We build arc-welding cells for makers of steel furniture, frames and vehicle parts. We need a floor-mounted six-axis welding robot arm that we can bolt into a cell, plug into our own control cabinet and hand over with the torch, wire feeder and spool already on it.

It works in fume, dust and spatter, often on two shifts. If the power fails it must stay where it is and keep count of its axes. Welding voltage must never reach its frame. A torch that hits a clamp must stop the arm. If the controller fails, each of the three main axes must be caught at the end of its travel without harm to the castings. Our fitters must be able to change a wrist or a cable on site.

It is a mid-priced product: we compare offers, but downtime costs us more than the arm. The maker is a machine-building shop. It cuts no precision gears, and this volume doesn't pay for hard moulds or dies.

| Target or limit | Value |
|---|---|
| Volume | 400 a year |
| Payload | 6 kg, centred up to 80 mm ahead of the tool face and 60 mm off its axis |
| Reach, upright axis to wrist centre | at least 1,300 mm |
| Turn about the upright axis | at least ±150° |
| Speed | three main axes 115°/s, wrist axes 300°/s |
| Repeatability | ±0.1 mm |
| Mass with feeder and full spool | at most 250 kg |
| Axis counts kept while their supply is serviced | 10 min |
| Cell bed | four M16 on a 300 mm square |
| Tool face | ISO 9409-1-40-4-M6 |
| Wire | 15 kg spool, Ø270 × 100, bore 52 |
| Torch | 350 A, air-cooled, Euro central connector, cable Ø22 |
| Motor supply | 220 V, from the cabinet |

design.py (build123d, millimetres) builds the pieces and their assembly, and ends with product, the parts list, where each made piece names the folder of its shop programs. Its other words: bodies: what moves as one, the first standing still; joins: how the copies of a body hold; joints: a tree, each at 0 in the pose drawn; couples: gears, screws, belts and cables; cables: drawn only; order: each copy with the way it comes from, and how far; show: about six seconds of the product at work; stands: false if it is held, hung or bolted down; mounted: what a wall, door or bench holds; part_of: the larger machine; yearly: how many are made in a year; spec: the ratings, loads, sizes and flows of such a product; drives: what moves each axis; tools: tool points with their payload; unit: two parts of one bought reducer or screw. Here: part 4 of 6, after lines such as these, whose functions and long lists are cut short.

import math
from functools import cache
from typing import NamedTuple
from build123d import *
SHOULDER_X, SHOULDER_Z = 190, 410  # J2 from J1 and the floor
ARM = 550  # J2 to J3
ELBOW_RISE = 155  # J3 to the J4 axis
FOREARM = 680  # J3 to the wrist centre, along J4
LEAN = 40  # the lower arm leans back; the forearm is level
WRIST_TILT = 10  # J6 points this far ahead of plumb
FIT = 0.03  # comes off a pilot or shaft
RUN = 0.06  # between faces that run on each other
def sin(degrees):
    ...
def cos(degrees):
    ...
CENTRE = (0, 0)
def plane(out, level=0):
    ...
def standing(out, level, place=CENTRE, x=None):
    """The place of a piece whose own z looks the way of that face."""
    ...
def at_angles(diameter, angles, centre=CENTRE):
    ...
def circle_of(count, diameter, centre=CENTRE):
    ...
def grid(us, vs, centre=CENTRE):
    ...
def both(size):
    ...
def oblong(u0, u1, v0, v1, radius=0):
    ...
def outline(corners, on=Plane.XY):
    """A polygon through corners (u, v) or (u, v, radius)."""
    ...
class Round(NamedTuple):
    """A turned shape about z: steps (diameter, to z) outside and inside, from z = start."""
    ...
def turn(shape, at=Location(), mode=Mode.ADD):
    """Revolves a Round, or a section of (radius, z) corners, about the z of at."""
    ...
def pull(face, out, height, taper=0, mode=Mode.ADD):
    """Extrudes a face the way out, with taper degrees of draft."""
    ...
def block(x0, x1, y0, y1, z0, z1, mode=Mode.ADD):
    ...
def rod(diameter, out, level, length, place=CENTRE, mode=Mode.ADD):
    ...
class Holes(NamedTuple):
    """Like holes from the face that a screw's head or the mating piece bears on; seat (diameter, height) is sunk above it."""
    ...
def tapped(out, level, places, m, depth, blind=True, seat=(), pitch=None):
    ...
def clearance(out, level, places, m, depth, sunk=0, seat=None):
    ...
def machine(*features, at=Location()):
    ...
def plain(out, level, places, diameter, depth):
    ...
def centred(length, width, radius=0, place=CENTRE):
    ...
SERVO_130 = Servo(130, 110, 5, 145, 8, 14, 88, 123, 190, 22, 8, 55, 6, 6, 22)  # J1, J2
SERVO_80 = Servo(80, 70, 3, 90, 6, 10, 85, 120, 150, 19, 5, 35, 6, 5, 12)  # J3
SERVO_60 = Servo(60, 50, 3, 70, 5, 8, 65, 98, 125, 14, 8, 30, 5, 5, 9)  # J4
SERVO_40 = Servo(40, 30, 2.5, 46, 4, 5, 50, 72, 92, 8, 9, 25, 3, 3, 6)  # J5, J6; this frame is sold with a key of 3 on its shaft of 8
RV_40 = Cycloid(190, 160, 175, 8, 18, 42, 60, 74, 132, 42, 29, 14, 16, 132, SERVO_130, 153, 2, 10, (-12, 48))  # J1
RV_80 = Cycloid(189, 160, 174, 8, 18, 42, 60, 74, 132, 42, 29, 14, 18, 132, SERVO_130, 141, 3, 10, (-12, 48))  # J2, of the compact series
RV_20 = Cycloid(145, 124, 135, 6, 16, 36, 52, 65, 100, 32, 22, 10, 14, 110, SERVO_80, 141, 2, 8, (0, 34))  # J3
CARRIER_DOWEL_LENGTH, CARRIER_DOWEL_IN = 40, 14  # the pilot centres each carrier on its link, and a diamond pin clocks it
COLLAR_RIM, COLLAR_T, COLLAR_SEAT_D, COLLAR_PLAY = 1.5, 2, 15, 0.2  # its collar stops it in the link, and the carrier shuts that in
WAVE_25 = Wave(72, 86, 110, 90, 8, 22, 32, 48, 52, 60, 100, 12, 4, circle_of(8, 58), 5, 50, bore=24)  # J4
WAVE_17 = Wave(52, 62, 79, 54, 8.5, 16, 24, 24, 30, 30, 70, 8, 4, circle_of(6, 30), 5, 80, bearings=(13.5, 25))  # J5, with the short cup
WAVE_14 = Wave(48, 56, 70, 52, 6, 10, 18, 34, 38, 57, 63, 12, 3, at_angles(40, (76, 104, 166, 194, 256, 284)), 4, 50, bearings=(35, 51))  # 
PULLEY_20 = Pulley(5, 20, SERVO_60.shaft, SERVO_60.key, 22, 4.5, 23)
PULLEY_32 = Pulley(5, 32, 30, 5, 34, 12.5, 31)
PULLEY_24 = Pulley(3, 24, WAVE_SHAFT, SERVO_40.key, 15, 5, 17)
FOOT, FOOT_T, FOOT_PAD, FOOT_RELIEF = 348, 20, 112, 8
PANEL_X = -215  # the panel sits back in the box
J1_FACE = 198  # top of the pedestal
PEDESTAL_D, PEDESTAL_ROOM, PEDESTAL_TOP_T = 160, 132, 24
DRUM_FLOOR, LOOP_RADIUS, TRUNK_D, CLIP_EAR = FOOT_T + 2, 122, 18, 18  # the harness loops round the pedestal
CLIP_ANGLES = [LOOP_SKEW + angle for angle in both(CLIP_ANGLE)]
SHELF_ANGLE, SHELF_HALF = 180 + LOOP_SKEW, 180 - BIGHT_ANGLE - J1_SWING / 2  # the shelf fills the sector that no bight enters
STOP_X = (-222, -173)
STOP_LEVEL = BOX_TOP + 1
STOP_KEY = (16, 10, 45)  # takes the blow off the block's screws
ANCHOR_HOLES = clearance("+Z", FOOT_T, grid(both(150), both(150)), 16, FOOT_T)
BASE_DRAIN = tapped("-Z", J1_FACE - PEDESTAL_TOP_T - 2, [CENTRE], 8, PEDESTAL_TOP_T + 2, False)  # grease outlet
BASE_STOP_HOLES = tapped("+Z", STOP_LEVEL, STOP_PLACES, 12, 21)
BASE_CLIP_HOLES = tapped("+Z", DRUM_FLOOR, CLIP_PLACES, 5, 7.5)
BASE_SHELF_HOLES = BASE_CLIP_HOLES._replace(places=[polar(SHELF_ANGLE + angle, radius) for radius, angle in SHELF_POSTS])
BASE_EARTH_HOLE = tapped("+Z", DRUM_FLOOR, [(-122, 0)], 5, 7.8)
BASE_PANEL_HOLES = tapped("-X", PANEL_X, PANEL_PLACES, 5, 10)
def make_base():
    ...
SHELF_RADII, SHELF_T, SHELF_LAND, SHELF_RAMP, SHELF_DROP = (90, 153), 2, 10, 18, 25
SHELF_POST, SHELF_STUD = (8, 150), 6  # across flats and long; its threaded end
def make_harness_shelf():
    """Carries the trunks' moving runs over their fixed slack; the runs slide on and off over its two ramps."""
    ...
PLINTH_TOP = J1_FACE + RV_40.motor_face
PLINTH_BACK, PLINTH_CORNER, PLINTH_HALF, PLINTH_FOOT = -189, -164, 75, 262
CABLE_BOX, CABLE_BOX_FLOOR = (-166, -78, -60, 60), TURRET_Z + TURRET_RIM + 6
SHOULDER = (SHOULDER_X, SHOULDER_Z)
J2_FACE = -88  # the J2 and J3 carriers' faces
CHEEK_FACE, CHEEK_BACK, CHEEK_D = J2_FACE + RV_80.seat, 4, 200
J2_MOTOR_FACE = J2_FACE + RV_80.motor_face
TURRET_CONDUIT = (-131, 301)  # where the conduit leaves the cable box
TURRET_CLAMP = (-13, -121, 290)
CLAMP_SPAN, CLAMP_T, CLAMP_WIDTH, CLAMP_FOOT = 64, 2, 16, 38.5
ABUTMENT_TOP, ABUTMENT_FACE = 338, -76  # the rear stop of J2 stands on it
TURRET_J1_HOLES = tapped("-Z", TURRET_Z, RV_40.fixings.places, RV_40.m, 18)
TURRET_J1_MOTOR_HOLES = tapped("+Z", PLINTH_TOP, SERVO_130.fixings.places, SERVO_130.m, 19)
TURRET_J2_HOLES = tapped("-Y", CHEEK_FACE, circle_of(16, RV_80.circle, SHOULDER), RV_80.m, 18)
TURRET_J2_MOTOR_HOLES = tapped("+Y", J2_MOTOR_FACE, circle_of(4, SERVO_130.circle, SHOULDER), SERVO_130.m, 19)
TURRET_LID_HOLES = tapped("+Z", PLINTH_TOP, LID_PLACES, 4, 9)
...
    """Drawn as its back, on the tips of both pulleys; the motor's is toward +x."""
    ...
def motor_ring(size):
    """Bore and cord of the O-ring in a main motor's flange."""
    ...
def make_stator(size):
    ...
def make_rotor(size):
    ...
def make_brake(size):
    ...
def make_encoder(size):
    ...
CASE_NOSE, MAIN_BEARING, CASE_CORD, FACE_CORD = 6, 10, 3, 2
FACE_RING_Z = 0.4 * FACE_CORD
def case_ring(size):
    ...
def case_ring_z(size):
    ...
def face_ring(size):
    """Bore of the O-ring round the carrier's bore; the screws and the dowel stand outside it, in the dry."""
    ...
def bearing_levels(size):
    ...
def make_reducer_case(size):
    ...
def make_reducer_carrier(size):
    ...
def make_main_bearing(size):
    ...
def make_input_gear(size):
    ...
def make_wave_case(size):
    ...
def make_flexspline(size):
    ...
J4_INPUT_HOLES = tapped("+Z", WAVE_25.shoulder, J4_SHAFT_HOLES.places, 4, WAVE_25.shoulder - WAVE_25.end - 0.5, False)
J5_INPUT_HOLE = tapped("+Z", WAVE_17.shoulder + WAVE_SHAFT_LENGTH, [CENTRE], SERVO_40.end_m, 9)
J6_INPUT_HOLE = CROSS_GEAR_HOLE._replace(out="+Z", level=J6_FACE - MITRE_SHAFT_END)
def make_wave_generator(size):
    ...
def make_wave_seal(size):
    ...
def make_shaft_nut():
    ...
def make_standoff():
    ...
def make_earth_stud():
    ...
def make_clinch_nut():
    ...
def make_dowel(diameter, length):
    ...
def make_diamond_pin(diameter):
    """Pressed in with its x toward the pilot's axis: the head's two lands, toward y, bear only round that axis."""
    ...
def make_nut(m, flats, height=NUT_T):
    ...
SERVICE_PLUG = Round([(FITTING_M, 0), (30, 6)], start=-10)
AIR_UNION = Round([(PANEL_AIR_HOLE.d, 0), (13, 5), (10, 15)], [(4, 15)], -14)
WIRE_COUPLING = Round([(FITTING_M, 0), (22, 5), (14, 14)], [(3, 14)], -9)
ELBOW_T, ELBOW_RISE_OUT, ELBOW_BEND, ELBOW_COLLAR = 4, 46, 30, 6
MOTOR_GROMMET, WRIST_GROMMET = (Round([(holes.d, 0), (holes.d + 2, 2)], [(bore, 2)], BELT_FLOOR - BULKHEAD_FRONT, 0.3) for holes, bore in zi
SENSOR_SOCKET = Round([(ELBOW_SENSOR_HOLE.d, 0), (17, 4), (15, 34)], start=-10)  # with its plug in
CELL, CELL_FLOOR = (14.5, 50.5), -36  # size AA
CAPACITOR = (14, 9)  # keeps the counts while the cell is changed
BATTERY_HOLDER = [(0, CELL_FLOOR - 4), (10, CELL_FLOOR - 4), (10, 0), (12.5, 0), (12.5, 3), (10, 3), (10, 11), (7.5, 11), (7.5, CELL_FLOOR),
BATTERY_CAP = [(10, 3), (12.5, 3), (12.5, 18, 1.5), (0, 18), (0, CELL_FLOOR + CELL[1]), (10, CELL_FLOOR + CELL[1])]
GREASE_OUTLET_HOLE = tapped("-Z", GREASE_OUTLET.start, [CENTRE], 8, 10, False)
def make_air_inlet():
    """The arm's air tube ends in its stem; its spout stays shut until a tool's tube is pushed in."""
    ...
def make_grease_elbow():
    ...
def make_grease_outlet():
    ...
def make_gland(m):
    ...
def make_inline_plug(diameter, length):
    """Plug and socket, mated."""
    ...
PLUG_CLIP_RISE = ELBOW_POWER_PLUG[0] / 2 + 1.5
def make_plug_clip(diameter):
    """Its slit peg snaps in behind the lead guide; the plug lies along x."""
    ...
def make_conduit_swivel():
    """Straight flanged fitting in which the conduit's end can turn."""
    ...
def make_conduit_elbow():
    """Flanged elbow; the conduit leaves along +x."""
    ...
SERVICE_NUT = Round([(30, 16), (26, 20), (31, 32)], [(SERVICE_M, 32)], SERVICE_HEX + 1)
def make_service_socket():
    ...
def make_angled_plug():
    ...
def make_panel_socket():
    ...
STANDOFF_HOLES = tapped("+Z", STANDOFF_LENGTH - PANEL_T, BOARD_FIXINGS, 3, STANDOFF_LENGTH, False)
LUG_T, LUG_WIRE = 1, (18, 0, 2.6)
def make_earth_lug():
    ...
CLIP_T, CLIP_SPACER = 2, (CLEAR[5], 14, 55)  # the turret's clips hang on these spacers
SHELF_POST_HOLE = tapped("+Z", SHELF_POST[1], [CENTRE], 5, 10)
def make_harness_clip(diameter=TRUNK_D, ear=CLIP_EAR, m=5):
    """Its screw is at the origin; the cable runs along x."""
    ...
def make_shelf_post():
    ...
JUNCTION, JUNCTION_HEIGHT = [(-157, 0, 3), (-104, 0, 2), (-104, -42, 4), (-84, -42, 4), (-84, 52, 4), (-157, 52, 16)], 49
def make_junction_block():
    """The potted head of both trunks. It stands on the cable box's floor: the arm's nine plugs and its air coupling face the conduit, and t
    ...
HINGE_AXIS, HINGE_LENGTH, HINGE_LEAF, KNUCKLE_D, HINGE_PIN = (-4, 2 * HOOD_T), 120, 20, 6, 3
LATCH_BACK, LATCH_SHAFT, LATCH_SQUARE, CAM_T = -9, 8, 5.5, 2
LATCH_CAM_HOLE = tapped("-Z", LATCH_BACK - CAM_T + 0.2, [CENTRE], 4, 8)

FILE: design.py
def make_moving_leaf():
    with BuildPart() as leaf:
        block(0, HINGE_AXIS[0] + HINGE_LEAF, *both(HINGE_LENGTH / 2), HOOD_T, 2 * HOOD_T)
        block(HINGE_AXIS[0], 0, *both(HINGE_LENGTH / 4), HOOD_T, 2 * HOOD_T)
        rod(KNUCKLE_D - 0.2, "+Y", -HINGE_LENGTH / 4, HINGE_LENGTH / 2, HINGE_AXIS)
        rod(HINGE_PIN + RUN, "+Y", -HINGE_LENGTH / 4, HINGE_LENGTH / 2, HINGE_AXIS, Mode.SUBTRACT)
    return leaf.part


def make_latch_knob():
    with BuildPart() as knob:
        turn(Round([(LATCH_SHAFT, 3 + RUN), (18, 6)], start=LATCH_BACK - RUN, chamfer=0))
        pull(plane("+Z", 6) * centred(30, 6, 2.5), "+Z", 12)
        pull(plane("-Z", LATCH_BACK) * centred(LATCH_SQUARE - FIT, LATCH_SQUARE - FIT), "-Z", LATCH_BACK - LATCH_CAM_HOLE.level)
        machine(LATCH_CAM_HOLE)
    return knob.part


def make_latch_cam():
    """Its raised tip bears on the inside of the hood."""
    face = LATCH_BACK - RUN
    with BuildPart() as cam:
        pull(outline(oblong(-7, LATCH_INSET + 9, -7, 7, 4), plane("-Z", face)), "-Z", CAM_T)
        pull(outline(oblong(LATCH_INSET + 1, LATCH_INSET + 9, -7, 7, 3.9), plane("+Z", face)), "+Z", -2 * HOOD_T - face)
        pull(plane("-Z", face) * centred(LATCH_SQUARE, LATCH_SQUARE), "-Z", CAM_T, mode=Mode.SUBTRACT)
    return cam.part


# ---------------------------------------------------------------- wire drive, in the case's coordinates
ROLL_D, ROLL_WIDTH, WIRE_D, DRIVE_PLATE, DRIVE_MOTOR_Z = 30, 12, 1.2, (70, 80), 48
ROLL_PLACES = grid(both(20), both((ROLL_D + WIRE_D) / 2), (DRIVE_X, WIRE[1]))
DRIVE_MOTOR = Round([(72, 36), (62, 122), (40, 130)], chamfer=1.5)


def make_wire_drive():
    with BuildPart() as frame:
        block(DRIVE_X - 65, DRIVE_X + 65, 5, DRIVE_PLATE[1], CHASSIS_T, CHASSIS_T + 4)
        pull(outline(oblong(DRIVE_X - 70, DRIVE_X + 70, CHASSIS_T + 4, 125, 6), plane("+Y", DRIVE_PLATE[0])), "+Y", DRIVE_PLATE[1] - DRIVE_PLATE[0])
        for place in ROLL_PLACES:
            rod(10, "+Y", DRIVE_PLATE[1], WIRE[0] + ROLL_WIDTH / 2 - DRIVE_PLATE[1], place)
        for side in both(1):  # guides, pressure arms and their knobs
            x, front = DRIVE_X + 56 * side, plane("+Y", DRIVE_PLATE[1])
            pull(front * centred(20, 20, place=(x, WIRE[1])), "+Y", WIRE[0] + 8 - DRIVE_PLATE[1])
            pull(front * centred(60, 10, place=(DRIVE_X + 34 * side, WIRE[1] + 39)), "+Y", WIRE[0] + 8 - DRIVE_PLATE[1])
            turn(Round([(6, 36), (18, 66)]), standing("+Z", WIRE[1] + 10, (x, WIRE[0])))
        turn(DRIVE_MOTOR, standing("-Y", DRIVE_PLATE[0], (DRIVE_X, DRIVE_MOTOR_Z)))
        rod(3, "+X", DRIVE_X - 70, 140, WIRE, Mode.SUBTRACT)
        machine(clearance("+Z", CHASSIS_T + 4, CHASSIS_DRIVE_HOLES.places, 4, 4))
    return frame.part


FEED_ROLL = Round([(ROLL_D, ROLL_WIDTH)], [(10, ROLL_WIDTH)])


# ---------------------------------------------------------------- spool and its hub: z from the bracket
SPOOL_START, SPINDLE_END = 15, 130
SPINDLE = Round([(70, 10), (25, SPINDLE_END - 2), (34, SPINDLE_END)])
SPINDLE_HOLES = tapped("-Z", 0, [(u, -v) for u, v in SPINDLE_PLACES], 8, 10, False)
SPINDLE_END_HOLE = tapped("+Z", SPINDLE_END, [CENTRE], 8, 18)
HUB_SLEEVE = Round([(80, SPOOL_START), (SPOOL_BORE - 0.4, SPOOL_START + SPOOL_WIDTH), (50, SPINDLE_END - 2 - RUN)], [(25 + RUN, SPINDLE_END - 2 - RUN)], 10 + RUN)
HUB_NUT = Round([(74, 11)], [(50, 11)], chamfer=1.5)
SPOOL_FLANGE_T = 6
WIRE_COIL = Round([(240, SPOOL_WIDTH - SPOOL_FLANGE_T)], [(SPOOL_CORE, SPOOL_WIDTH - SPOOL_FLANGE_T)], SPOOL_FLANGE_T)


GUARD_KNOB = Round([(SPINDLE_END_HOLE.d, 0), (18, 12), (40, 25)], start=-20, chamfer=0.6)


def make_guard_knob():
    with BuildPart() as knob:
        turn(GUARD_KNOB)
        machine(plain("+Z", 25, circle_of(7, 48), 14, 13))
    return knob.part


def make_spindle():
    with BuildPart() as spindle:
        turn(SPINDLE)
        machine(SPINDLE_HOLES, SPINDLE_END_HOLE)
    return spindle.part

def make_spool():
    t, count = SPOOL_FLANGE_T, 24
    pocket = [*at_angles(SPOOL_BORE + 40, (-5, 5))[::-1], *at_angles(SPOOL_D - 12, (-6.7, 6.7))]
    with BuildPart() as spool:
        turn(Round([(SPOOL_D, t), (SPOOL_CORE, SPOOL_WIDTH - t), (SPOOL_D, SPOOL_WIDTH)], [(SPOOL_BORE, SPOOL_WIDTH)]))
        add([Rot(0, 0, k * 360 / count) * Solid.extrude(outline(pocket, plane("+Z", z)), (0, 0, t / 2)) for k in range(count) for z in (0, SPOOL_WIDTH - t / 2)],
            mode=Mode.SUBTRACT)
    return spool.part


# ---------------------------------------------------------------- collision sensor and torch
SENSOR_GRIP = 60
STEM_END = SENSOR_LENGTH + STEM_FREE + STEM_SOCKET
STEM_HOLE = tapped("+Z", STEM_END, [CENTRE], 8, 19)
SENSOR_STEM = Round([(38, SENSOR_LENGTH + 2), (STEM_D - FIT, STEM_END)], start=SENSOR_LENGTH)
SENSOR_BOX = (17, 22, 36)
TORCH_BODY = Round([(TORCH_SEAT, HEAD_HALF), (29, 27), (34, 110)], [(9, 110)], -HEAD_HALF, 1)
TORCH_COLLAR = Round([(37, 128), (30, 138)], [(22, 138)], 110, 1.5)
NECK_TUBE_D, NECK_DROP, NECK_BEND, NECK_RADIUS, NECK_END = 16, 103, 21, 60, 38
NOZZLE_AT = Pos(0, 0, -NECK_DROP) * Rot(0, 180 + NECK_BEND, 0)  # z along the wire
NOZZLE_END, NOZZLE_SEAM = 112, 74
TORCH_SLEEVE = Round([(25, NECK_END + 11)], [(9, NECK_END + 11)], NECK_END, 1)
DIFFUSER = Round([(13, NECK_END + 42)], [(4, NECK_END + 42)], NECK_END + 11)
CONTACT_TIP = Round([(8, NOZZLE_END + 1)], [(WIRE_D + 0.2, NOZZLE_END + 1)], NECK_END + 42, 0.3)
NOZZLE = [(9, NECK_END + 11), (11, NECK_END + 11), (11, NOZZLE_SEAM - 0.6), (10.4, NOZZLE_SEAM), (11, NOZZLE_SEAM + 0.6), (11, NOZZLE_END - 10), (8.5, NOZZLE_END),
          (7, NOZZLE_END), (9, NOZZLE_END - 10)]


def make_collision_sensor():
    with BuildPart() as sensor:
        turn(Round([(SENSOR_PILOT - RUN, 0), (SENSOR_D, SENSOR_LENGTH - 9), (SENSOR_D - 2, SENSOR_LENGTH)], start=-3, chamfer=0.6))
        machine(clearance("+Z", SENSOR_GRIP, INSULATOR_SENSOR_HOLES.places, 4, SENSOR_GRIP, sunk=SENSOR_LENGTH - SENSOR_GRIP))
        block(SENSOR_D / 2 - 2, SENSOR_D, -SENSOR_BOX[1] / 2, SENSOR_BOX[1] / 2, 0, SENSOR_BOX[2], Mode.SUBTRACT)
        machine(Holes("+Y", SENSOR_D / 2, [(10, 9)], 6, 5))
    return sensor.part


def make_sensor_stem():
    with BuildPart() as stem:
        turn(SENSOR_STEM)
        for side in both(1):
            pull(plane("+Z", STEM_END) * centred(STEM_D, 2, place=(0, side * (STEM_FLATS - FIT + 2) / 2)), "-Z", STEM_SOCKET + 1, mode=Mode.SUBTRACT)
        machine(STEM_HOLE)
    return stem.part


def make_torch_body():
    with BuildPart() as body:
        turn(TORCH_BODY)
        machine(plain("-X", -TORCH_SEAT / 2, [CENTRE], TORCH_PIN[0] + FIT, TORCH_PIN_IN + 0.5))
    return body.part


def make_sensor_box():
    with BuildPart() as box:
        pull(centred(*SENSOR_BOX[:2], 2, (SENSOR_D / 2 - 2 + SENSOR_BOX[0] / 2, 0)), "+Z", SENSOR_BOX[2])
    return box.part


def make_diffuser():
    with BuildPart() as diffuser:
        turn(DIFFUSER)
        for out in ("+X", "+Y"):
            rod(2.5, out, -7, 14, (0, NECK_END + 34), Mode.SUBTRACT)
    return diffuser.part


def make_torch_neck():
    with BuildPart() as neck:
        with BuildLine() as path:
            FilletPolyline((0, 0, -HEAD_HALF), (0, 0, -NECK_DROP), (NOZZLE_AT * Pos(0, 0, NECK_END)).position, radius=NECK_RADIUS)
        with BuildSketch(plane("+Z", -HEAD_HALF)):
            Circle(NECK_TUBE_D / 2)
            Circle(4.5, mode=Mode.SUBTRACT)
        sweep(path=path.line)
    return neck.part


# ================================================================ where things stand
WORLD = Location()
ARM_AT = Pos(SHOULDER_X, 0, SHOULDER_Z) * Rot(0, -90 - LEAN, 0)
ELBOW_AT = Pos(SHOULDER_X - ARM * sin(LEAN), 0, SHOULDER_Z + ARM * cos(LEAN))
FORK_AT = ELBOW_AT * Pos(FOREARM, 0, ELBOW_RISE)
WRIST_AT = FORK_AT * Rot(0, -WRIST_TILT, 0)
FLIP = Rot(180, 0, 0)

PANEL_AT = standing("-X", PANEL_X - SPACER[2], (0, PANEL_Z), "-Y")
BOARD_AT = PANEL_AT * Pos(BOARD_PLACE) * FLIP
BATTERY_AT = PANEL_AT * Pos(*PANEL_BATTERY_HOLE.places[0], PANEL_T)
J1_STOP_AT = Pos(sum(STOP_X) / 2, 0, STOP_LEVEL)
SHELF_AT = Pos(0, 0, DRUM_FLOOR + SHELF_POST[1]) * Rot(0, 0, SHELF_ANGLE)
J2_BUFFER_AT = Pos(J2_STOP_AT[0] + J2_BUFFER[0] / 2 + 0.5, J2_BUFFER_Y, ABUTMENT_TOP + J2_STOP_HEIGHT)
J2_FRONT_BUFFER_AT = Pos(SHOULDER_X, J2_BUFFER_Y, SHOULDER_Z) * Rot(0, -J2_FRONT_ANGLE, 0) * Pos(ARM_PIN, 0, J2_FRONT_SEAT)
LID_AT = Pos(0, 0, PLINTH_TOP)
TURRET_CONDUIT_AT = standing("-Y", -PLINTH_HALF, TURRET_CONDUIT)
SPINDLE_AT = standing("+Y", BRACKET_BACK, SPOOL_AXIS)
SPOOL_GUARD_AT = SPINDLE_AT * Pos(0, 0, SPINDLE_END)
GUIDE_AT = standing("+Y", BRACKET_BACK, GUIDE_PLACE) * Rot(0, 0, -GUIDE_TURN)

J1_AT = standing("+Z", J1_FACE)
J2_AT = standing("+Y", J2_FACE, SHOULDER)
J3_AT = ELBOW_AT * standing("+Y", J2_FACE)
J4_AT = ELBOW_AT * standing("-X", J4_FACE, J4_AXIS)
J5_AT = FORK_AT * standing("-Y", -J5_FACE)
J6_AT = WRIST_AT * standing("+Z", -J6_FACE)
J2_OUTPUT_AT = ARM_AT * standing("+Y", J2_FACE)
J3_OUTPUT_AT = ARM_AT * standing("+Y", J2_FACE, (ARM, 0), "+Z")
J5_OUTPUT_AT = WRIST_AT * standing("-Y", -J5_FACE)
M1_AT = standing("+Z", PLINTH_TOP, x="+Y")
M2_AT = standing("+Y", J2_MOTOR_FACE, SHOULDER, "-X")
M3_AT = ELBOW_AT * standing("+Y", J3_MOTOR_FACE, x="-X")
M4_AT = ELBOW_AT * standing("+X", BELT_FLOOR, J4_MOTOR_AXIS, "-Z")
M5_AT = FORK_AT * standing("+Y", -FORK_FLOOR, (-J5_CENTRES, 0), "+Z")
M6_AT = FORK_AT * standing("-Y", FORK_FLOOR, (-J6_CENTRES, 0), "+Z")
GEAR1_AT, GEAR2_AT, GEAR3_AT = (at * Pos(0, 0, -size.motor_face) for at, size in ((M1_AT, RV_40), (M2_AT, RV_80), (M3_AT, RV_20)))
PULLEY4_AT, PULLEY5_AT, PULLEY6_AT = (at * Pos(0, 0, -size.shoulder) * FLIP for at, size in ((M4_AT, SERVO_60), (M5_AT, SERVO_40), (M6_AT, SERVO_40)))
PLATE4_AT = ELBOW_AT * standing("-X", BELT_FLOOR, J4_MOTOR_AXIS)
PLATE5_AT, PLATE6_AT = (FORK_AT * standing(out, sign * FORK_FLOOR, (-centres, 0)) for out, sign, centres in SIDES)

J4_SHAFT_AT = ELBOW_AT * standing("-X", J4_INPUT, J4_AXIS)
J4_PULLEY_AT = ELBOW_AT * standing("-X", BELT_FLOOR, J4_AXIS)
HUB_AT = ELBOW_AT * standing("+X", HUB_BACK, J4_AXIS) * Rot(0, 0, 45)
TUBE_AT = HUB_AT * Pos(0, 0, HUB_LENGTH)
LEAD_BRACKET_AT = TUBE_AT * Pos(0, 0, SPIGOT)
J3_STOP_AT = ELBOW_AT * standing("-Y", J3_STOP_SEAT)
J3_BUFFERS_AT = [J3_STOP_AT * Rot(0, 0, angle) * standing(out, side * J3_BUFFER[2], (J3_BUFFER_RADIUS, J3_STOP_T - J3_BUFFER[1] / 2))
                 for angle, out, side in zip(J3_BUFFER_ANGLES, ("-Y", "+Y"), (1, -1))]
ELBOW_CONDUIT_AT = ELBOW_AT * standing("-Y", ENTRY_FACE, ENTRY_CONDUIT)
SERVICE_SOCKET_AT = ELBOW_AT * standing("+X", ELBOW_SOCKET_HOLE.level, ELBOW_SOCKET_HOLE.places[0], "-Y")
ZERO_PLATE_AT = ELBOW_AT * standing("-Y", J4_ZERO_FACE, (J4_ZERO_X, ELBOW_RISE + 4), "+Z")
RATING_PLATE_AT = ELBOW_AT * standing("-Y", RATING_FACE, RATING_PLACE) * Rot(0, 0, -30)
LEAD_GUIDE_AT = ELBOW_AT * standing("+X", LEAD_GUIDE_FACE)
PLUG_CLIPS_AT = [ELBOW_AT * standing("-X", LEAD_GUIDE_FACE, place, "+Z") for place in LEAD_GUIDE_PEGS.places]
ELBOW_PLUGS_AT = [at * standing("+X", -ELBOW_POWER_PLUG[1] / 2, (0, PLUG_CLIP_RISE)) for at in PLUG_CLIPS_AT]
LEAD_CLAMP_AT = FORK_AT * standing("+X", FORK_NECK + SPIGOT - 0.5)
WRIST_PLUGS_AT = [LEAD_CLAMP_AT * Pos(*place, 14 - WRIST_POWER_PLUG[1]) for place in WRIST_PLUG_PLACES]
CAP_AT = FORK_AT * standing("+Y", FORK_FLOOR)
CROSS_AT = WRIST_AT * standing("+Y", 0)
TRUNNION_AT = CROSS_AT * Pos(0, 0, MITRE_BACK)
J6_MITRE_AT = WRIST_AT * standing("-Z", 0)
J5_PULLEY_AT = J5_AT * Pos(0, 0, WAVE_17.shoulder)
CROSS_PULLEY_AT = CROSS_AT * Pos(0, 0, PULLEY_Y)
WRIST_BELT_Y = PULLEY_Y + PULLEY_24.teeth_from + 1.25

FLANGE_AT = WRIST_AT * standing("-Z", -J6_FACE)
INSULATOR_AT = FLANGE_AT * Pos(0, 0, FLANGE_T)
SENSOR_AT = INSULATOR_AT * Pos(0, 0, INSULATOR_T)
HOLDER_AT = SENSOR_AT * Pos(HOLDER_REACH, 0, STEM_END - STEM_SOCKET + HOLDER_TOP) * FLIP
TORCH_AT = HOLDER_AT * TORCH_TURN
TIP_AT = TORCH_AT * NOZZLE_AT

DECK_AT = ELBOW_AT * Pos(0, 0, DECK_Z)
BARS_AT = [DECK_AT * Pos(x, 0, DECK_T) for x in BAR_X]
CASE_AT = DECK_AT * Pos(0, 0, CASE_Z)
FITTING_AT = {name: CASE_AT * standing("-X", CASE_BACK, place) for name, place in REAR_FITTINGS.items()}
EURO_AT = CASE_AT * standing("+X", CASE_FRONT, WIRE)
TORCH_PLUG_AT = EURO_AT * Pos(0, 0, 4)
DOOR_AT = CASE_AT * standing("+Y", CASE_FAR, (DOORWAY[0] - DOOR_LAP, (DOORWAY[2] + DOORWAY[3]) / 2))
LATCH_AT = DOOR_AT * Pos(*DOOR_LATCH_HOLE.places[0], HOOD_T)


def over(holes, at=WORLD, rise=0):
    """The places of what stands on each of the holes."""
    return [at * standing(holes.out, holes.level, place) * Pos(0, 0, rise) for place in holes.places]


EARTH_POINTS = [(PANEL_EARTH_HOLE, PANEL_AT, 90), (LID_EARTH_HOLE, LID_AT, 0), (BASE_EARTH_HOLE, WORLD, 90), (TURRET_EARTH_HOLE, WORLD, 180)]  # two studs, two screws; all bare of paint
EARTH_LUGS_AT = [over(holes, at)[0] * Rot(0, 0, angle) for holes, at, angle in EARTH_POINTS]
GREASE_ELBOW_AT, GREASE_OUTLET_AT = over(BASE_DRAIN)[0], over(PANEL_GREASE_HOLE, PANEL_AT)[0]
STOP_PIN_AT = ARM_AT * standing("+Y", ARM_BOSS, ARM_PIN_BORE.place)
HARNESS_CLIPS_AT = [*(place * Rot(0, 0, angle - 90) for place, angle in zip(over(BASE_CLIP_HOLES), CLIP_ANGLES)),
                    *(place * Rot(0, 0, -90 - angle) for place, angle in zip(over(TURRET_CLIP_HOLES, rise=CLIP_SPACER[2]), CLIP_ANGLES))]
BUNDLE_CLIP_AT = over(LEAD_BRACKET_CLIP_HOLE, LEAD_BRACKET_AT)[0] * Rot(0, 0, 90)
AIR_UNION_AT, AIR_INLET_AT = over(PANEL_AIR_HOLE, PANEL_AT)[0], over(ELBOW_AIR_HOLE, ELBOW_AT)[0]
CARRIER_DOWELS_AT = [at * Pos(*size.dowel_place, CARRIER_DOWEL_IN - CARRIER_DOWEL_LENGTH - COLLAR_PLAY) * Rot(0, 0, size.dowel_angle)
                     for at, size in ((J1_AT, RV_40), (J2_OUTPUT_AT, RV_80), (J3_OUTPUT_AT, RV_20))]
TUBE_DOWELS_AT = [over(holes, at, TUBE_DOWEL_IN - TUBE_DOWEL[1])[0] for holes, at in ((HUB_DOWEL_HOLE, HUB_AT), (FORK_DOWEL_HOLE, FORK_AT))]
SENSOR_SOCKET_AT = over(ELBOW_SENSOR_HOLE, ELBOW_AT)[0]
COUPLING_AT = over(GUIDE_WIRE_HOLE, GUIDE_AT)[0]


# ================================================================ screws
# Every screw but the earth screws and the spool guard's knob goes in with medium threadlocker, and every plug with thread sealant.
# Cap screws are class 12.9; in aluminium they are tightened to the torque of class 8.8.
# The joint faces of lid, covers, wrist reducers and tool flange get a liquid gasket, which isn't drawn
class Washer(NamedTuple):
    sold_as: str
    bore: float
    outside: float
    thickness: float

    @property
    def grams(self):
        return round(7.85e-3 * math.pi / 4 * (self.outside**2 - self.bore**2) * self.thickness, 2)


PLAIN = {size[0]: Washer(f"ISO7089 M{size[0]}", *size[1:]) for size in ((4, 4.3, 9, 0.8), (5, 5.3, 10, 1), (6, 6.4, 12, 1.6), (16, 17, 30, 3))}
SPRUNG = {size[0]: Washer(f"hardened disc spring washer for M{size[0]} cap screws", *size[1:]) for size in ((10, 10.6, 16, 1.5), (14, 14.6, 21, 2))}  # bears the full preload
LARGE = {size[0]: Washer(f"large washer DIN 9021 for M{size[0]}", *size[1:]) for size in ((4, 4.3, 12, 1), (8, 8.4, 24, 2))}
THICK = Washer("hardened thick washer 4.3 x 12 x 2", 4.3, 12, 2)  # bridges a mitre gear's bore
TOOTHED, BONDED = Washer("toothed lock washer DIN 6798 A for M5", 5.3, 10, 0.6), Washer("bonded seal washer for M8", 8.7, 14, 1)


class Screws(NamedTuple):
    """Like screws through their washers and grip into tapped holes; seats lists (place of the tapped piece, its holes)."""

    body: str
    seats: list
    grip: float
    length: int
    standard: str = "ISO4762"
    washer: Washer = None

    @property
    def m(self):
        return self.seats[0][1].d

    @property
    def places(self):
        return [place for at, holes in self.seats for place in over(holes, at, self.grip)]


def clinched(holes):
    return tapped(holes.out, holes.level, holes.places, 4, holes.depth + 2, False)


BUTTON, GRUB = "ISO7380", "ISO4026"
SCREWS = {
    "J1 carrier screw": Screws("base", [(J1_AT, RV_40.output)], PEDESTAL_TOP_T, 45, washer=SPRUNG[14]),
    "J1 drain plug": Screws("base", [(GREASE_OUTLET_AT, GREASE_OUTLET_HOLE)], 0, 8, GRUB),
    "J1 stop screw": Screws("base", [(WORLD, BASE_STOP_HOLES)], STOP_BLOCK_HOLES.depth, 30),
    "Panel screw": Screws("base", [(WORLD, BASE_PANEL_HOLES)], PANEL_T + SPACER[2], 14),
    "Socket screw": Screws("base", [(PANEL_AT, PANEL_SOCKET_HOLES)], 4, 8),
    "Board screw": Screws("base", [(BOARD_AT, STANDOFF_HOLES)], BOARD_T, 6),
    "Base earth screw": Screws("base", [(WORLD, BASE_EARTH_HOLE)], LUG_T, 8, washer=TOOTHED),
    "Clip screw": Screws("base", [(WORLD, BASE_CLIP_HOLES)], CLIP_T, 8),
    "Shelf screw": Screws("base", [(at, SHELF_POST_HOLE) for at in over(BASE_SHELF_HOLES)], SHELF_T, 10, BUTTON),
    "Turret clip screw": Screws("turret", [(WORLD, TURRET_CLIP_HOLES)], CLIP_SPACER[2] + CLIP_T, 65),
    "Turret earth screw": Screws("turret", [(WORLD, TURRET_EARTH_HOLE)], LUG_T, 10, washer=TOOTHED),
    "J1 case screw": Screws("turret", [(WORLD, TURRET_J1_HOLES)], RV_40.fixings.depth, 40),
    "J2 case screw": Screws("turret", [(WORLD, TURRET_J2_HOLES)], RV_80.fixings.depth, 40),
    "J1 motor screw": Screws("turret", [(WORLD, TURRET_J1_MOTOR_HOLES)], SERVO_130.flange, 30),
    "J2 motor screw": Screws("turret", [(WORLD, TURRET_J2_MOTOR_HOLES)], SERVO_130.flange, 30),
    "J2 stop screw": Screws("turret", [(WORLD, TURRET_STOP_HOLES)], J2_STOP_HOLES.depth, 35),
    "Lid screw": Screws("turret", [(WORLD, TURRET_LID_HOLES)], LID_T, 10),
    "Junction screw": Screws("turret", [(WORLD, TURRET_JUNCTION_HOLES)], JUNCTION_HEIGHT, 60),
    "Turret conduit screw": Screws("turret", [(WORLD, TURRET_ELBOW_HOLES)], ELBOW_T, 10),
    "Turret clamp screw": Screws("turret", [(WORLD, TURRET_CLAMP_HOLES)], CLAMP_T, 12),
    "J1 grease plug": Screws("turret", [(WORLD, TURRET_J1_GREASE)], 0, 10, BUTTON, washer=BONDED),
    "Turret plug": Screws("turret", [(WORLD, TURRET_J2_GREASE)], -1.5, 8, GRUB),
    "Eye plug": Screws("turret", [(WORLD, TURRET_EYE_HOLES), (WORLD, TURRET_REAR_EYE_HOLE)], -1.5, 10, GRUB),
    "Spool bracket screw": Screws("turret", [(WORLD, TURRET_SPOOL_HOLES)], BRACKET_T, 20),
    "Spindle screw": Screws("turret", [(SPINDLE_AT, SPINDLE_HOLES)], BRACKET_T, 16),
    "Guide screw": Screws("turret", [(GUIDE_AT, GUIDE_HOLES)], BRACKET_T, 20),
    "J1 gear screw": Screws("J1 rotor", [(M1_AT, SERVO_130.shaft_end)], RV_40.gear_screw.depth, 30),
    "J2 gear screw": Screws("J2 rotor", [(M2_AT, SERVO_130.shaft_end)], RV_80.gear_screw.depth, 30),
    "J3 gear screw": Screws("J3 rotor", [(M3_AT, SERVO_80.shaft_end)], RV_20.gear_screw.depth, 35),

    "J2 carrier screw": Screws("lower arm", [(J2_OUTPUT_AT, RV_80.output)], ARM_ROOT_HOLES.depth, 35, washer=SPRUNG[14]),
    "J3 carrier screw": Screws("lower arm", [(J3_OUTPUT_AT, RV_20.output)], ARM_TIP_HOLES.depth, 30, washer=SPRUNG[10]),
    "Arm clamp screw": Screws("lower arm", [(ARM_AT, holes) for holes in ARM_CLAMP_HOLES], CLAMP_T, 12),
    "Arm grease plug": Screws("lower arm", [(ARM_AT, ARM_GREASE)], 0, 10, GRUB),
    "J3 case screw": Screws("elbow", [(ELBOW_AT, ELBOW_J3_HOLES)], RV_20.fixings.depth, 35),
    "J3 motor screw": Screws("elbow", [(ELBOW_AT, ELBOW_J3_MOTOR_HOLES)], SERVO_80.flange, 20),
    "J3 stop screw": Screws("elbow", [(ELBOW_AT, ELBOW_STOP_HOLES)], J3_STOP_GRIP, 25),
    "J3 grease plug": Screws("elbow", [(ELBOW_AT, ELBOW_GREASE)], -4, 10, GRUB),
    "J4 case screw": Screws("elbow", [(ELBOW_AT, ELBOW_J4_HOLES)], WAVE_25.fixings.depth, 20),
    "J4 plate screw": Screws("elbow", [(ELBOW_AT, ELBOW_PLATE_HOLES)], J4_PLATE_T, 16, washer=PLAIN[5]),
    "J4 motor screw": Screws("elbow", [(PLATE4_AT, J4_PLATE_MOTOR_HOLES)], SERVO_60.flange, 14, washer=PLAIN[5]),
    "Tail cover screw": Screws("elbow", [(ELBOW_AT, ELBOW_TAIL_HOLES)], TAIL_HOLES.depth, 14),
    "Lead guide screw": Screws("elbow", [(ELBOW_AT, ELBOW_GUIDE_HOLES)], GUIDE_SPACER[2] + LEAD_GUIDE_T, 55),
    "Elbow conduit screw": Screws("elbow", [(ELBOW_AT, ELBOW_CONDUIT_HOLES)], ELBOW_T, 10),
    "Post screw": Screws("elbow", [(ELBOW_AT, ELBOW_POST_HOLES)], POST_HEIGHT + DECK_T, 40),
    "Rail screw": Screws("elbow", [(at, holes) for at in BARS_AT for holes in BAR_END_HOLES], RAIL_T, 16, BUTTON),
    "Chassis screw": Screws("elbow", [(at, BAR_CASE_HOLES) for at in BARS_AT], CHASSIS_T, 16),
    "Wire drive screw": Screws("elbow", [(CASE_AT, clinched(CHASSIS_DRIVE_HOLES))], 4, 8),
    "Hood screw": Screws("elbow", [(CASE_AT, clinched(holes)) for holes in CHASSIS_LIP_HOLES], HOOD_T, 6, BUTTON),
    "Latch screw": Screws("latch", [(LATCH_AT, LATCH_CAM_HOLE)], LATCH_CAM_HOLE.level - LATCH_BACK + RUN + CAM_T, 8, BUTTON, washer=LARGE[4]),
    "J4 shaft screw": Screws("J4 shaft", [(J4_AT, J4_INPUT_HOLES)], J4_SHAFT_FLANGE[1], 16),
    "J4 pulley screw": Screws("J4 rotor", [(M4_AT, SERVO_60.shaft_end)], 1 + WASHER_T, 16),
    "Hub screw": Screws("forearm", [(J4_AT, WAVE_25.output_holes)], HUB_GRIP, 20),
    "Lead bracket screw": Screws("forearm", [(HUB_AT, HUB_BRACKET_HOLES)], LEAD_BRACKET_T, 8),
    "Bundle clip screw": Screws("forearm", [(LEAD_BRACKET_AT, clinched(LEAD_BRACKET_CLIP_HOLE))], CLIP_T, 8),
    "Tube root screw": Screws("forearm", [(HUB_AT, HUB_TUBE_HOLES)], TUBE_FLANGE_T, 20),
    "Tube neck screw": Screws("forearm", [(FORK_AT, FORK_NECK_HOLES)], NECK_FLANGE_T, 16),
    "Fork clip screw": Screws("forearm", [(FORK_AT, FORK_CLIP_HOLE)], 0, 8),
    "J5 case screw": Screws("forearm", [(FORK_AT, FORK_UNIT_HOLES[0])], WAVE_17.fixings.depth, 14),
    "Bearing cap screw": Screws("forearm", [(FORK_AT, FORK_UNIT_HOLES[1])], CAP_T, 14),
    "Wrist plate screw": Screws("forearm", [(FORK_AT, holes) for holes in FORK_PLATE_HOLES], WRIST_PLATE_T, 12, washer=PLAIN[4]),
    "J5 motor screw": Screws("forearm", [(PLATE5_AT, WRIST_PLATE_MOTOR_HOLES)], SERVO_40.flange, 10, washer=PLAIN[4]),
    "J6 motor screw": Screws("forearm", [(PLATE6_AT, WRIST_PLATE_MOTOR_HOLES)], SERVO_40.flange, 10, washer=PLAIN[4]),
    "Fork cover screw": Screws("forearm", [(FORK_AT, holes) for holes in FORK_COVER_HOLES], COVER_HOLES.depth, 14),
    "J5 motor pulley screw": Screws("J5 rotor", [(M5_AT, SERVO_40.shaft_end)], 1 + WASHER_T, 10, BUTTON),
    "J6 motor pulley screw": Screws("J6 rotor", [(M6_AT, SERVO_40.shaft_end)], 1 + WASHER_T, 10, BUTTON),
    "J5 pulley screw": Screws("J5 input", [(J5_AT, J5_INPUT_HOLE)], 1 + WASHER_T, 10, BUTTON),
    "Cross pulley screw": Screws("cross shaft", [(CROSS_AT, CROSS_SHAFT_HOLE)], 1 + WASHER_T, 10, BUTTON),
    "Cross gear screw": Screws("cross shaft", [(CROSS_AT, CROSS_GEAR_HOLE)], MITRE_SHAFT_END - MITRE_TOE, 10, BUTTON, washer=THICK),
    "J6 gear screw": Screws("J6 input", [(J6_AT, J6_INPUT_HOLE)], MITRE_SHAFT_END - MITRE_TOE, 10, BUTTON, washer=THICK),
    "J5 output screw": Screws("wrist", [(J5_OUTPUT_AT, WAVE_17.output_holes)], WRIST_J5_HOLES.depth, 16),
    "Trunnion screw": Screws("wrist", [(WRIST_AT, WRIST_TRUNNION_HOLES)], TRUNNION_GRIP, 10),
    "J6 case screw": Screws("wrist", [(WRIST_AT, WRIST_J6_HOLES)], WAVE_14.fixings.depth, 16),
    "Wrist grease plug": Screws("wrist", [(WRIST_AT, holes) for holes in WRIST_GREASE], -1.5, 8, GRUB),
    "Flange screw": Screws("flange", [(J6_AT, WAVE_14.output_holes)], FLANGE_GRIP, 16),
    "Insulator screw": Screws("flange", [(FLANGE_AT, FLANGE_TOOL_HOLES)], INSULATOR_GRIP, 30, washer=PLAIN[6]),
    "Sensor screw": Screws("flange", [(INSULATOR_AT, INSULATOR_SENSOR_HOLES)], SENSOR_GRIP, 70),
    "Stem screw": Screws("flange", [(SENSOR_AT, STEM_HOLE)], HOLDER_STEM_HOLE.depth, 30),
    "Holder cap screw": Screws("flange", [(TORCH_AT, HOLDER_CAP_HOLES)], CLAMP_GAP + HOLDER_CAP_GRIP, 20),
    "Holder clip screw": Screws("flange", [(HOLDER_AT, HOLDER_CLIP_HOLE)], 0, 10, BUTTON),
}
WASHERS = {name: name.removesuffix(" screw") + " washer" for name, kind in SCREWS.items() if kind.washer}
BRIGHT = ("Rail screw", "Lid screw", "J1 grease plug", "Stem screw", "Holder cap screw", "Panel screw", "Socket screw", "Base earth screw", "Turret earth screw",
          "Board screw", "Latch screw", "Holder clip screw")


def screws(name):
    kind = SCREWS[name]
    return [place * Pos(0, 0, kind.washer.thickness if kind.washer else 0) * make_screw(kind.standard, kind.m, kind.length) for place in kind.places]


@cache
def make_washer(bore, outside, thickness):
    return revolved(Round([(outside, thickness)], [(bore, thickness)], chamfer=0))


def make_anchor():
    return make_screw("ISO4762", 16, FOOT_T + PLAIN[16].thickness)  # it is drawn down to the cell's bed; its length in the bed is the site's


def washers(name):
    return [place * make_washer(*SCREWS[name].washer[1:]) for place in SCREWS[name].places]


if __name__ == "__main__":
    seal_40, seal_80, seal_20 = (make_lip_seal(size.carrier - FIT, size.carrier + 16, 8, CASE_NOSE) for size in (RV_40, RV_80, RV_20))
    case_ring_40, case_ring_80, case_ring_20 = (make_o_ring(*case_ring(size)) for size in (RV_40, RV_80, RV_20))
    face_ring_40, face_ring_80, face_ring_20 = (make_o_ring(face_ring(size), FACE_CORD) for size in (RV_40, RV_80, RV_20))
    bearing_40, bearing_80, bearing_20 = (make_main_bearing(size) for size in (RV_40, RV_80, RV_20))
    motor_ring_130, motor_ring_80 = (make_o_ring(*motor_ring(size)) for size in (SERVO_130, SERVO_80))
    wrist_pulley, wrist_washer, wrist_plate, fork_cover = make_wrist_pulley(), make_wrist_pulley_washer(), make_wrist_motor_plate(), make_fork_cover()
    inner_6806, outer_6806, inner_698, outer_698 = (make_bearing_ring(size, outer) for size in (BEARING_6806, BEARING_698) for outer in (False, True))
    inner_6800, outer_6800 = (make_bearing_ring(BEARING_6800, outer) for outer in (False, True))
    clamp, rail, bar, post = make_conduit_clamp(), make_feeder_rail(), make_insulating_bar(), make_feeder_post()
    stop_pad, j2_buffer, j3_buffer, socket, standoff, harness_clip, shelf_post = make_stop_pad(), make_j2_buffer(), make_j3_buffer(), make_panel_socket(), make_standoff(), make_harness_clip(), make_shelf_post()
    lock_nut, clinch_nut, feed_roll, coupling = make_nut(FITTING_M, 20), make_clinch_nut(), revolved(FEED_ROLL), revolved(WIRE_COUPLING)
    signal_gland, power_gland, signal_clip, power_clip = make_gland(12), make_gland(16), make_plug_clip(ELBOW_SIGNAL_PLUG[0]), make_plug_clip(ELBOW_POWER_PLUG[0])
    carrier_dowel, tube_dowel = make_diamond_pin(RV_40.dowel), make_dowel(*TUBE_DOWEL)
    earth_stud, earth_lug, earth_nut = make_earth_stud(), make_earth_lug(), make_nut(5, 8, 4.7)

    assembly = Compound(children=[
        WORLD * make_base(),  # Base-1
        *[place * make_washer(*PLAIN[16][1:]) for place in over(ANCHOR_HOLES)],  # Anchor washer
        *[place * make_anchor() for place in over(ANCHOR_HOLES, rise=PLAIN[16].thickness)],  # Anchor
        J1_STOP_AT * Pos(0, 0, -STOP_KEY[1] / 2) * make_key(*STOP_KEY),  # J1 stop key-1
        J1_STOP_AT * make_j1_stop_block(),  # J1 stop block-1
        *[J1_STOP_AT * standing(out, sign * STOP_POST / 2, (STOP_PAD_X, STOP_HEIGHT - STOP_PAD[1] / 2)) * stop_pad for out, sign, _ in SIDES],  # Stop pad
        PANEL_AT * Pos(0, 0, -GASKET_T) * make_panel_gasket(),  # Panel gasket-1
        *[PANEL_AT * Pos(*place, -SPACER[2]) * make_washer(*SPACER) for place in PANEL_FIXINGS],  # Panel spacer
        PANEL_AT * make_connector_panel(),  # Connector panel-1
        *[PANEL_AT * Pos(*place, PANEL_T) * socket for place in SOCKET_PLACES],  # Panel socket
        *[place * FLIP * standoff for place in over(PANEL_BOARD_HOLES, PANEL_AT)],  # Standoff
        BOARD_AT * Pos(0, 0, STANDOFF_HOLES.level) * make_battery_board(),  # Battery board-1
        BOARD_AT * Pos(0, 0, STANDOFF_HOLES.level + BOARD_T) * revolved(Round([CAPACITOR])),  # Backup capacitor-1
        BATTERY_AT * revolved(BATTERY_HOLDER),  # Battery holder-1
        BATTERY_AT * Pos(0, 0, CELL_FLOOR) * revolved(Round([CELL])),  # Battery cell-1
        BATTERY_AT * revolved(BATTERY_CAP),  # Battery cap-1
        *[at * Pos(0, 0, -sheet) * earth_stud for at, sheet in zip(EARTH_LUGS_AT, (PANEL_T, LID_T))],  # Earth stud
        *[at * earth_lug for at in EARTH_LUGS_AT],  # Earth lug
        *[at * Pos(0, 0, LUG_T) * make_washer(*TOOTHED[1:]) for at in EARTH_LUGS_AT[:2]],  # Earth washer
        *[at * Pos(0, 0, LUG_T + TOOTHED.thickness) * earth_nut for at in EARTH_LUGS_AT[:2]],  # Earth nut
        *[at * harness_clip for at in HARNESS_CLIPS_AT],  # Harness clip
        *[place * make_washer(*CLIP_SPACER) for place in over(TURRET_CLIP_HOLES)],  # Clip spacer
        *[place * shelf_post for place in over(BASE_SHELF_HOLES)],  # Shelf post
        SHELF_AT * make_harness_shelf(),  # Harness shelf-1
        AIR_UNION_AT * revolved(AIR_UNION),  # Air union-1
        GREASE_ELBOW_AT * make_grease_elbow(),  # Grease elbow-1
        GREASE_OUTLET_AT * make_grease_outlet(),  # Grease outlet-1

        J1_AT * make_reducer_case(RV_40),  # Reducer 40E case-1
        J1_AT * make_reducer_carrier(RV_40),  # Reducer 40E carrier-1
        *[J1_AT * Pos(0, 0, z) * bearing_40 for z in bearing_levels(RV_40)],  # Reducer 40E bearing
        J1_AT * seal_40,  # Reducer 40E lip seal-1
        J1_AT * Pos(0, 0, case_ring_z(RV_40)) * case_ring_40,  # Reducer 40E case ring-1
        J1_AT * Pos(0, 0, FACE_RING_Z) * face_ring_40,  # Reducer 40E face ring-1
        GEAR1_AT * make_input_gear(RV_40),  # Reducer 40E input gear-1
        J2_AT * make_reducer_case(RV_80),  # Reducer 80N case-1
        J2_OUTPUT_AT * make_reducer_carrier(RV_80),  # Reducer 80N carrier-1
        *[J2_AT * Pos(0, 0, z) * bearing_80 for z in bearing_levels(RV_80)],  # Reducer 80N bearing
        J2_AT * seal_80,  # Reducer 80N lip seal-1
        J2_AT * Pos(0, 0, case_ring_z(RV_80)) * case_ring_80,  # Reducer 80N case ring-1
        J2_OUTPUT_AT * Pos(0, 0, FACE_RING_Z) * face_ring_80,  # Reducer 80N face ring-1
        GEAR2_AT * make_input_gear(RV_80),  # Reducer 80N input gear-1
        *[at * carrier_dowel for at in CARRIER_DOWELS_AT[:2]],  # Carrier dowel
        *[at * make_stator(SERVO_130) for at in (M1_AT, M2_AT)],  # Servo 130 stator
        *[at * make_rotor(SERVO_130) for at in (M1_AT, M2_AT)],  # Servo 130 rotor
        *[at * make_brake(SERVO_130) for at in (M1_AT, M2_AT)],  # Servo 130 brake
        *[at * make_encoder(SERVO_130) for at in (M1_AT, M2_AT)],  # Servo 130 encoder
        *[at * Pos(0, 0, 0.4 * motor_ring(SERVO_130)[1]) * motor_ring_130 for at in (M1_AT, M2_AT)],  # Servo 130 ring

        WORLD * make_turret(),  # Turret-1
        standing("-Y", CHEEK_FACE, J2_STOP_AT) * make_j2_stop_block(),  # J2 stop block-1
        *[at * j2_buffer for at in (J2_BUFFER_AT, J2_FRONT_BUFFER_AT)],  # J2 buffer
        LID_AT * make_turret_lid(),  # Turret lid-1

        Pos(0, 0, CABLE_BOX_FLOOR) * make_junction_block(),  # Junction block-1
        TURRET_CONDUIT_AT * make_conduit_elbow(),  # Conduit elbow-1
        Pos(TURRET_CLAMP) * clamp,  # Conduit clamp-1
        WORLD * make_spool_bracket(),  # Spool bracket-1
        GUIDE_AT * make_wire_guide(),  # Wire guide-1
        SPINDLE_AT * make_spindle(),  # Spool hub spindle-1
        SPINDLE_AT * revolved(HUB_SLEEVE),  # Spool hub sleeve-1
        SPINDLE_AT * Pos(0, 0, SPOOL_START + SPOOL_WIDTH) * revolved(HUB_NUT),  # Spool hub nut-1
        SPINDLE_AT * Pos(0, 0, SPOOL_START) * make_spool(),  # Wire spool-1
        SPINDLE_AT * Pos(0, 0, SPOOL_START) * revolved(WIRE_COIL),  # Wire coil-1
        SPOOL_GUARD_AT * make_spool_guard(),  # Spool guard-1
        SPOOL_GUARD_AT * make_washer(*GUARD_BUSH),  # Guard bush-1
        SPOOL_GUARD_AT * Pos(0, 0, SPOOL_GUARD_T) * make_washer(*GUARD_CUSHION),  # Guard cushion-1
        SPOOL_GUARD_AT * Pos(0, 0, GUARD_BUSH[2]) * make_washer(*LARGE[8][1:]),  # Guard washer-1
        SPOOL_GUARD_AT * Pos(0, 0, GUARD_BUSH[2] + LARGE[8].thickness) * make_guard_knob(),  # Guard knob-1

        ARM_AT * make_lower_arm(),  # Lower arm-1
        STOP_PIN_AT * make_stop_pin(),  # Stop pin-1
        STOP_PIN_AT * make_stop_sleeve(),  # Stop sleeve-1
        ARM_AT * standing("-Y", ARM_CLAMP_LEVELS[0], (ARM_CLAMPS[0], 0)) * clamp,  # Conduit clamp-2
        ARM_AT * standing("-Y", ARM_CLAMP_LEVELS[1], (ARM_CLAMPS[1], 0)) * clamp,  # Conduit clamp-3

        J3_AT * make_reducer_case(RV_20),  # Reducer 20E case-1
        J3_OUTPUT_AT * make_reducer_carrier(RV_20),  # Reducer 20E carrier-1
        *[J3_AT * Pos(0, 0, z) * bearing_20 for z in bearing_levels(RV_20)],  # Reducer 20E bearing
        J3_AT * seal_20,  # Reducer 20E lip seal-1
        J3_AT * Pos(0, 0, case_ring_z(RV_20)) * case_ring_20,  # Reducer 20E case ring-1
        J3_OUTPUT_AT * Pos(0, 0, FACE_RING_Z) * face_ring_20,  # Reducer 20E face ring-1
        GEAR3_AT * make_input_gear(RV_20),  # Reducer 20E input gear-1
        CARRIER_DOWELS_AT[2] * make_diamond_pin(RV_20.dowel),  # J3 dowel-1
        M3_AT * make_stator(SERVO_80),  # Servo 80 stator-1
        M3_AT * make_rotor(SERVO_80),  # Servo 80 rotor-1
        M3_AT * make_brake(SERVO_80),  # Servo 80 brake-1
        M3_AT * make_encoder(SERVO_80),  # Servo 80 encoder-1
        M3_AT * Pos(0, 0, 0.4 * motor_ring(SERVO_80)[1]) * motor_ring_80,  # Servo 80 ring-1

        ELBOW_AT * make_elbow_housing(),  # Elbow housing-1
        J3_STOP_AT * make_j3_stop_block(),  # J3 stop block-1
        *[at * j3_buffer for at in J3_BUFFERS_AT],  # J3 buffer
        ELBOW_AT * Pos(BARREL_BACK, 0, 0) * make_tail_cover(),  # Tail cover-1
        ELBOW_CONDUIT_AT * make_conduit_swivel(),  # Conduit swivel-1
        over(ELBOW_LEAD_HOLES[0], ELBOW_AT)[0] * revolved(MOTOR_GROMMET),  # Motor grommet-1
        over(ELBOW_LEAD_HOLES[1], ELBOW_AT)[0] * revolved(WRIST_GROMMET),  # Wrist grommet-1
        *[place * make_washer(*GUIDE_SPACER) for place in over(ELBOW_GUIDE_HOLES, ELBOW_AT)],  # Guide spacer
        LEAD_GUIDE_AT * make_lead_guide(),  # Lead guide-1
        *[at * power_clip for at in PLUG_CLIPS_AT[1:3]],  # Plug clip
        *[at * signal_clip for at in PLUG_CLIPS_AT[::3]],  # Small plug clip
        ELBOW_PLUGS_AT[0] * make_inline_plug(*ELBOW_SIGNAL_PLUG),  # J4 encoder plug-1
        ELBOW_PLUGS_AT[1] * make_inline_plug(*ELBOW_POWER_PLUG),  # J3 power plug-1
        ELBOW_PLUGS_AT[2] * make_inline_plug(*ELBOW_POWER_PLUG),  # J4 power plug-1
        ELBOW_PLUGS_AT[3] * make_inline_plug(*ELBOW_SIGNAL_PLUG),  # J3 encoder plug-1
        over(ELBOW_PLUG_HOLE, ELBOW_AT)[0] * revolved(SERVICE_PLUG),  # Service plug-1
        AIR_INLET_AT * make_air_inlet(),  # Air inlet-1
        SERVICE_SOCKET_AT * make_service_socket(),  # Service socket-1
        SERVICE_SOCKET_AT * make_angled_plug(),  # Angled plug-1
        SERVICE_SOCKET_AT * revolved(SERVICE_NUT),  # Angled plug nut-1
        SENSOR_SOCKET_AT * revolved(SENSOR_SOCKET),  # Sensor socket-1
        *[place * signal_gland for place in over(ELBOW_GLAND_HOLES[0], ELBOW_AT)],  # Gland
        *[place * power_gland for place in over(ELBOW_GLAND_HOLES[1], ELBOW_AT)],  # Power gland
        ZERO_PLATE_AT * make_zero_plate(),  # Zero plate-1
        RATING_PLATE_AT * make_rating_plate(),  # Rating plate-1

        J4_AT * make_wave_case(WAVE_25),  # Wave 25 case-1
        J4_AT * make_flexspline(WAVE_25),  # Wave 25 flexspline-1
        J4_AT * make_wave_generator(WAVE_25),  # Wave 25 generator-1
        J4_AT * make_wave_seal(WAVE_25),  # Wave 25 lip seal-1
        J4_SHAFT_AT * make_j4_drive_shaft(),  # J4 drive shaft-1
        J4_SHAFT_AT * make_bearing_ring(BEARING_6810, False),  # Bearing 6810 inner-1
        J4_SHAFT_AT * make_bearing_ring(BEARING_6810, True),  # Bearing 6810 outer-1
        J4_AT * Pos(0, 0, WAVE_25.end) * make_j4_distance_ring(),  # J4 distance ring-1
        J4_SHAFT_AT * standing("+X", J4_KEYSEAT.level, (0, J4_KEY_Z), "+Z") * make_key(*J4_KEY),  # J4 key-1
        J4_SHAFT_AT * Pos(0, 0, J4_SHAFT_THREAD) * make_shaft_nut(),  # J4 shaft nut-1
        *[at * inner_6806 for at in (J4_SHAFT_AT * Pos(0, 0, J4_SHAFT_SEAT), CAP_AT * Pos(0, 0, 1))],  # Bearing 6806 inner
        *[at * outer_6806 for at in (J4_SHAFT_AT * Pos(0, 0, J4_SHAFT_SEAT), CAP_AT * Pos(0, 0, 1))],  # Bearing 6806 outer
        J4_PULLEY_AT * make_j4_shaft_pulley(),  # J4 shaft pulley-1
        J4_PULLEY_AT * Pos(0, 0, PULLEY_32.teeth_from + 1) * make_belt(PULLEY_20, PULLEY_32, J4_CENTRES),  # J4 belt-1
        PLATE4_AT * make_j4_motor_plate(),  # J4 motor plate-1
        PULLEY4_AT * make_j4_motor_pulley(),  # J4 motor pulley-1
        PULLEY4_AT * Pos(0, 0, PULLEY_20.length) * make_j4_pulley_washer(),  # J4 pulley washer-1
        M4_AT * make_stator(SERVO_60),  # Servo 60 stator-1
        M4_AT * make_rotor(SERVO_60),  # Servo 60 rotor-1
        M4_AT * make_brake(SERVO_60),  # Servo 60 brake-1
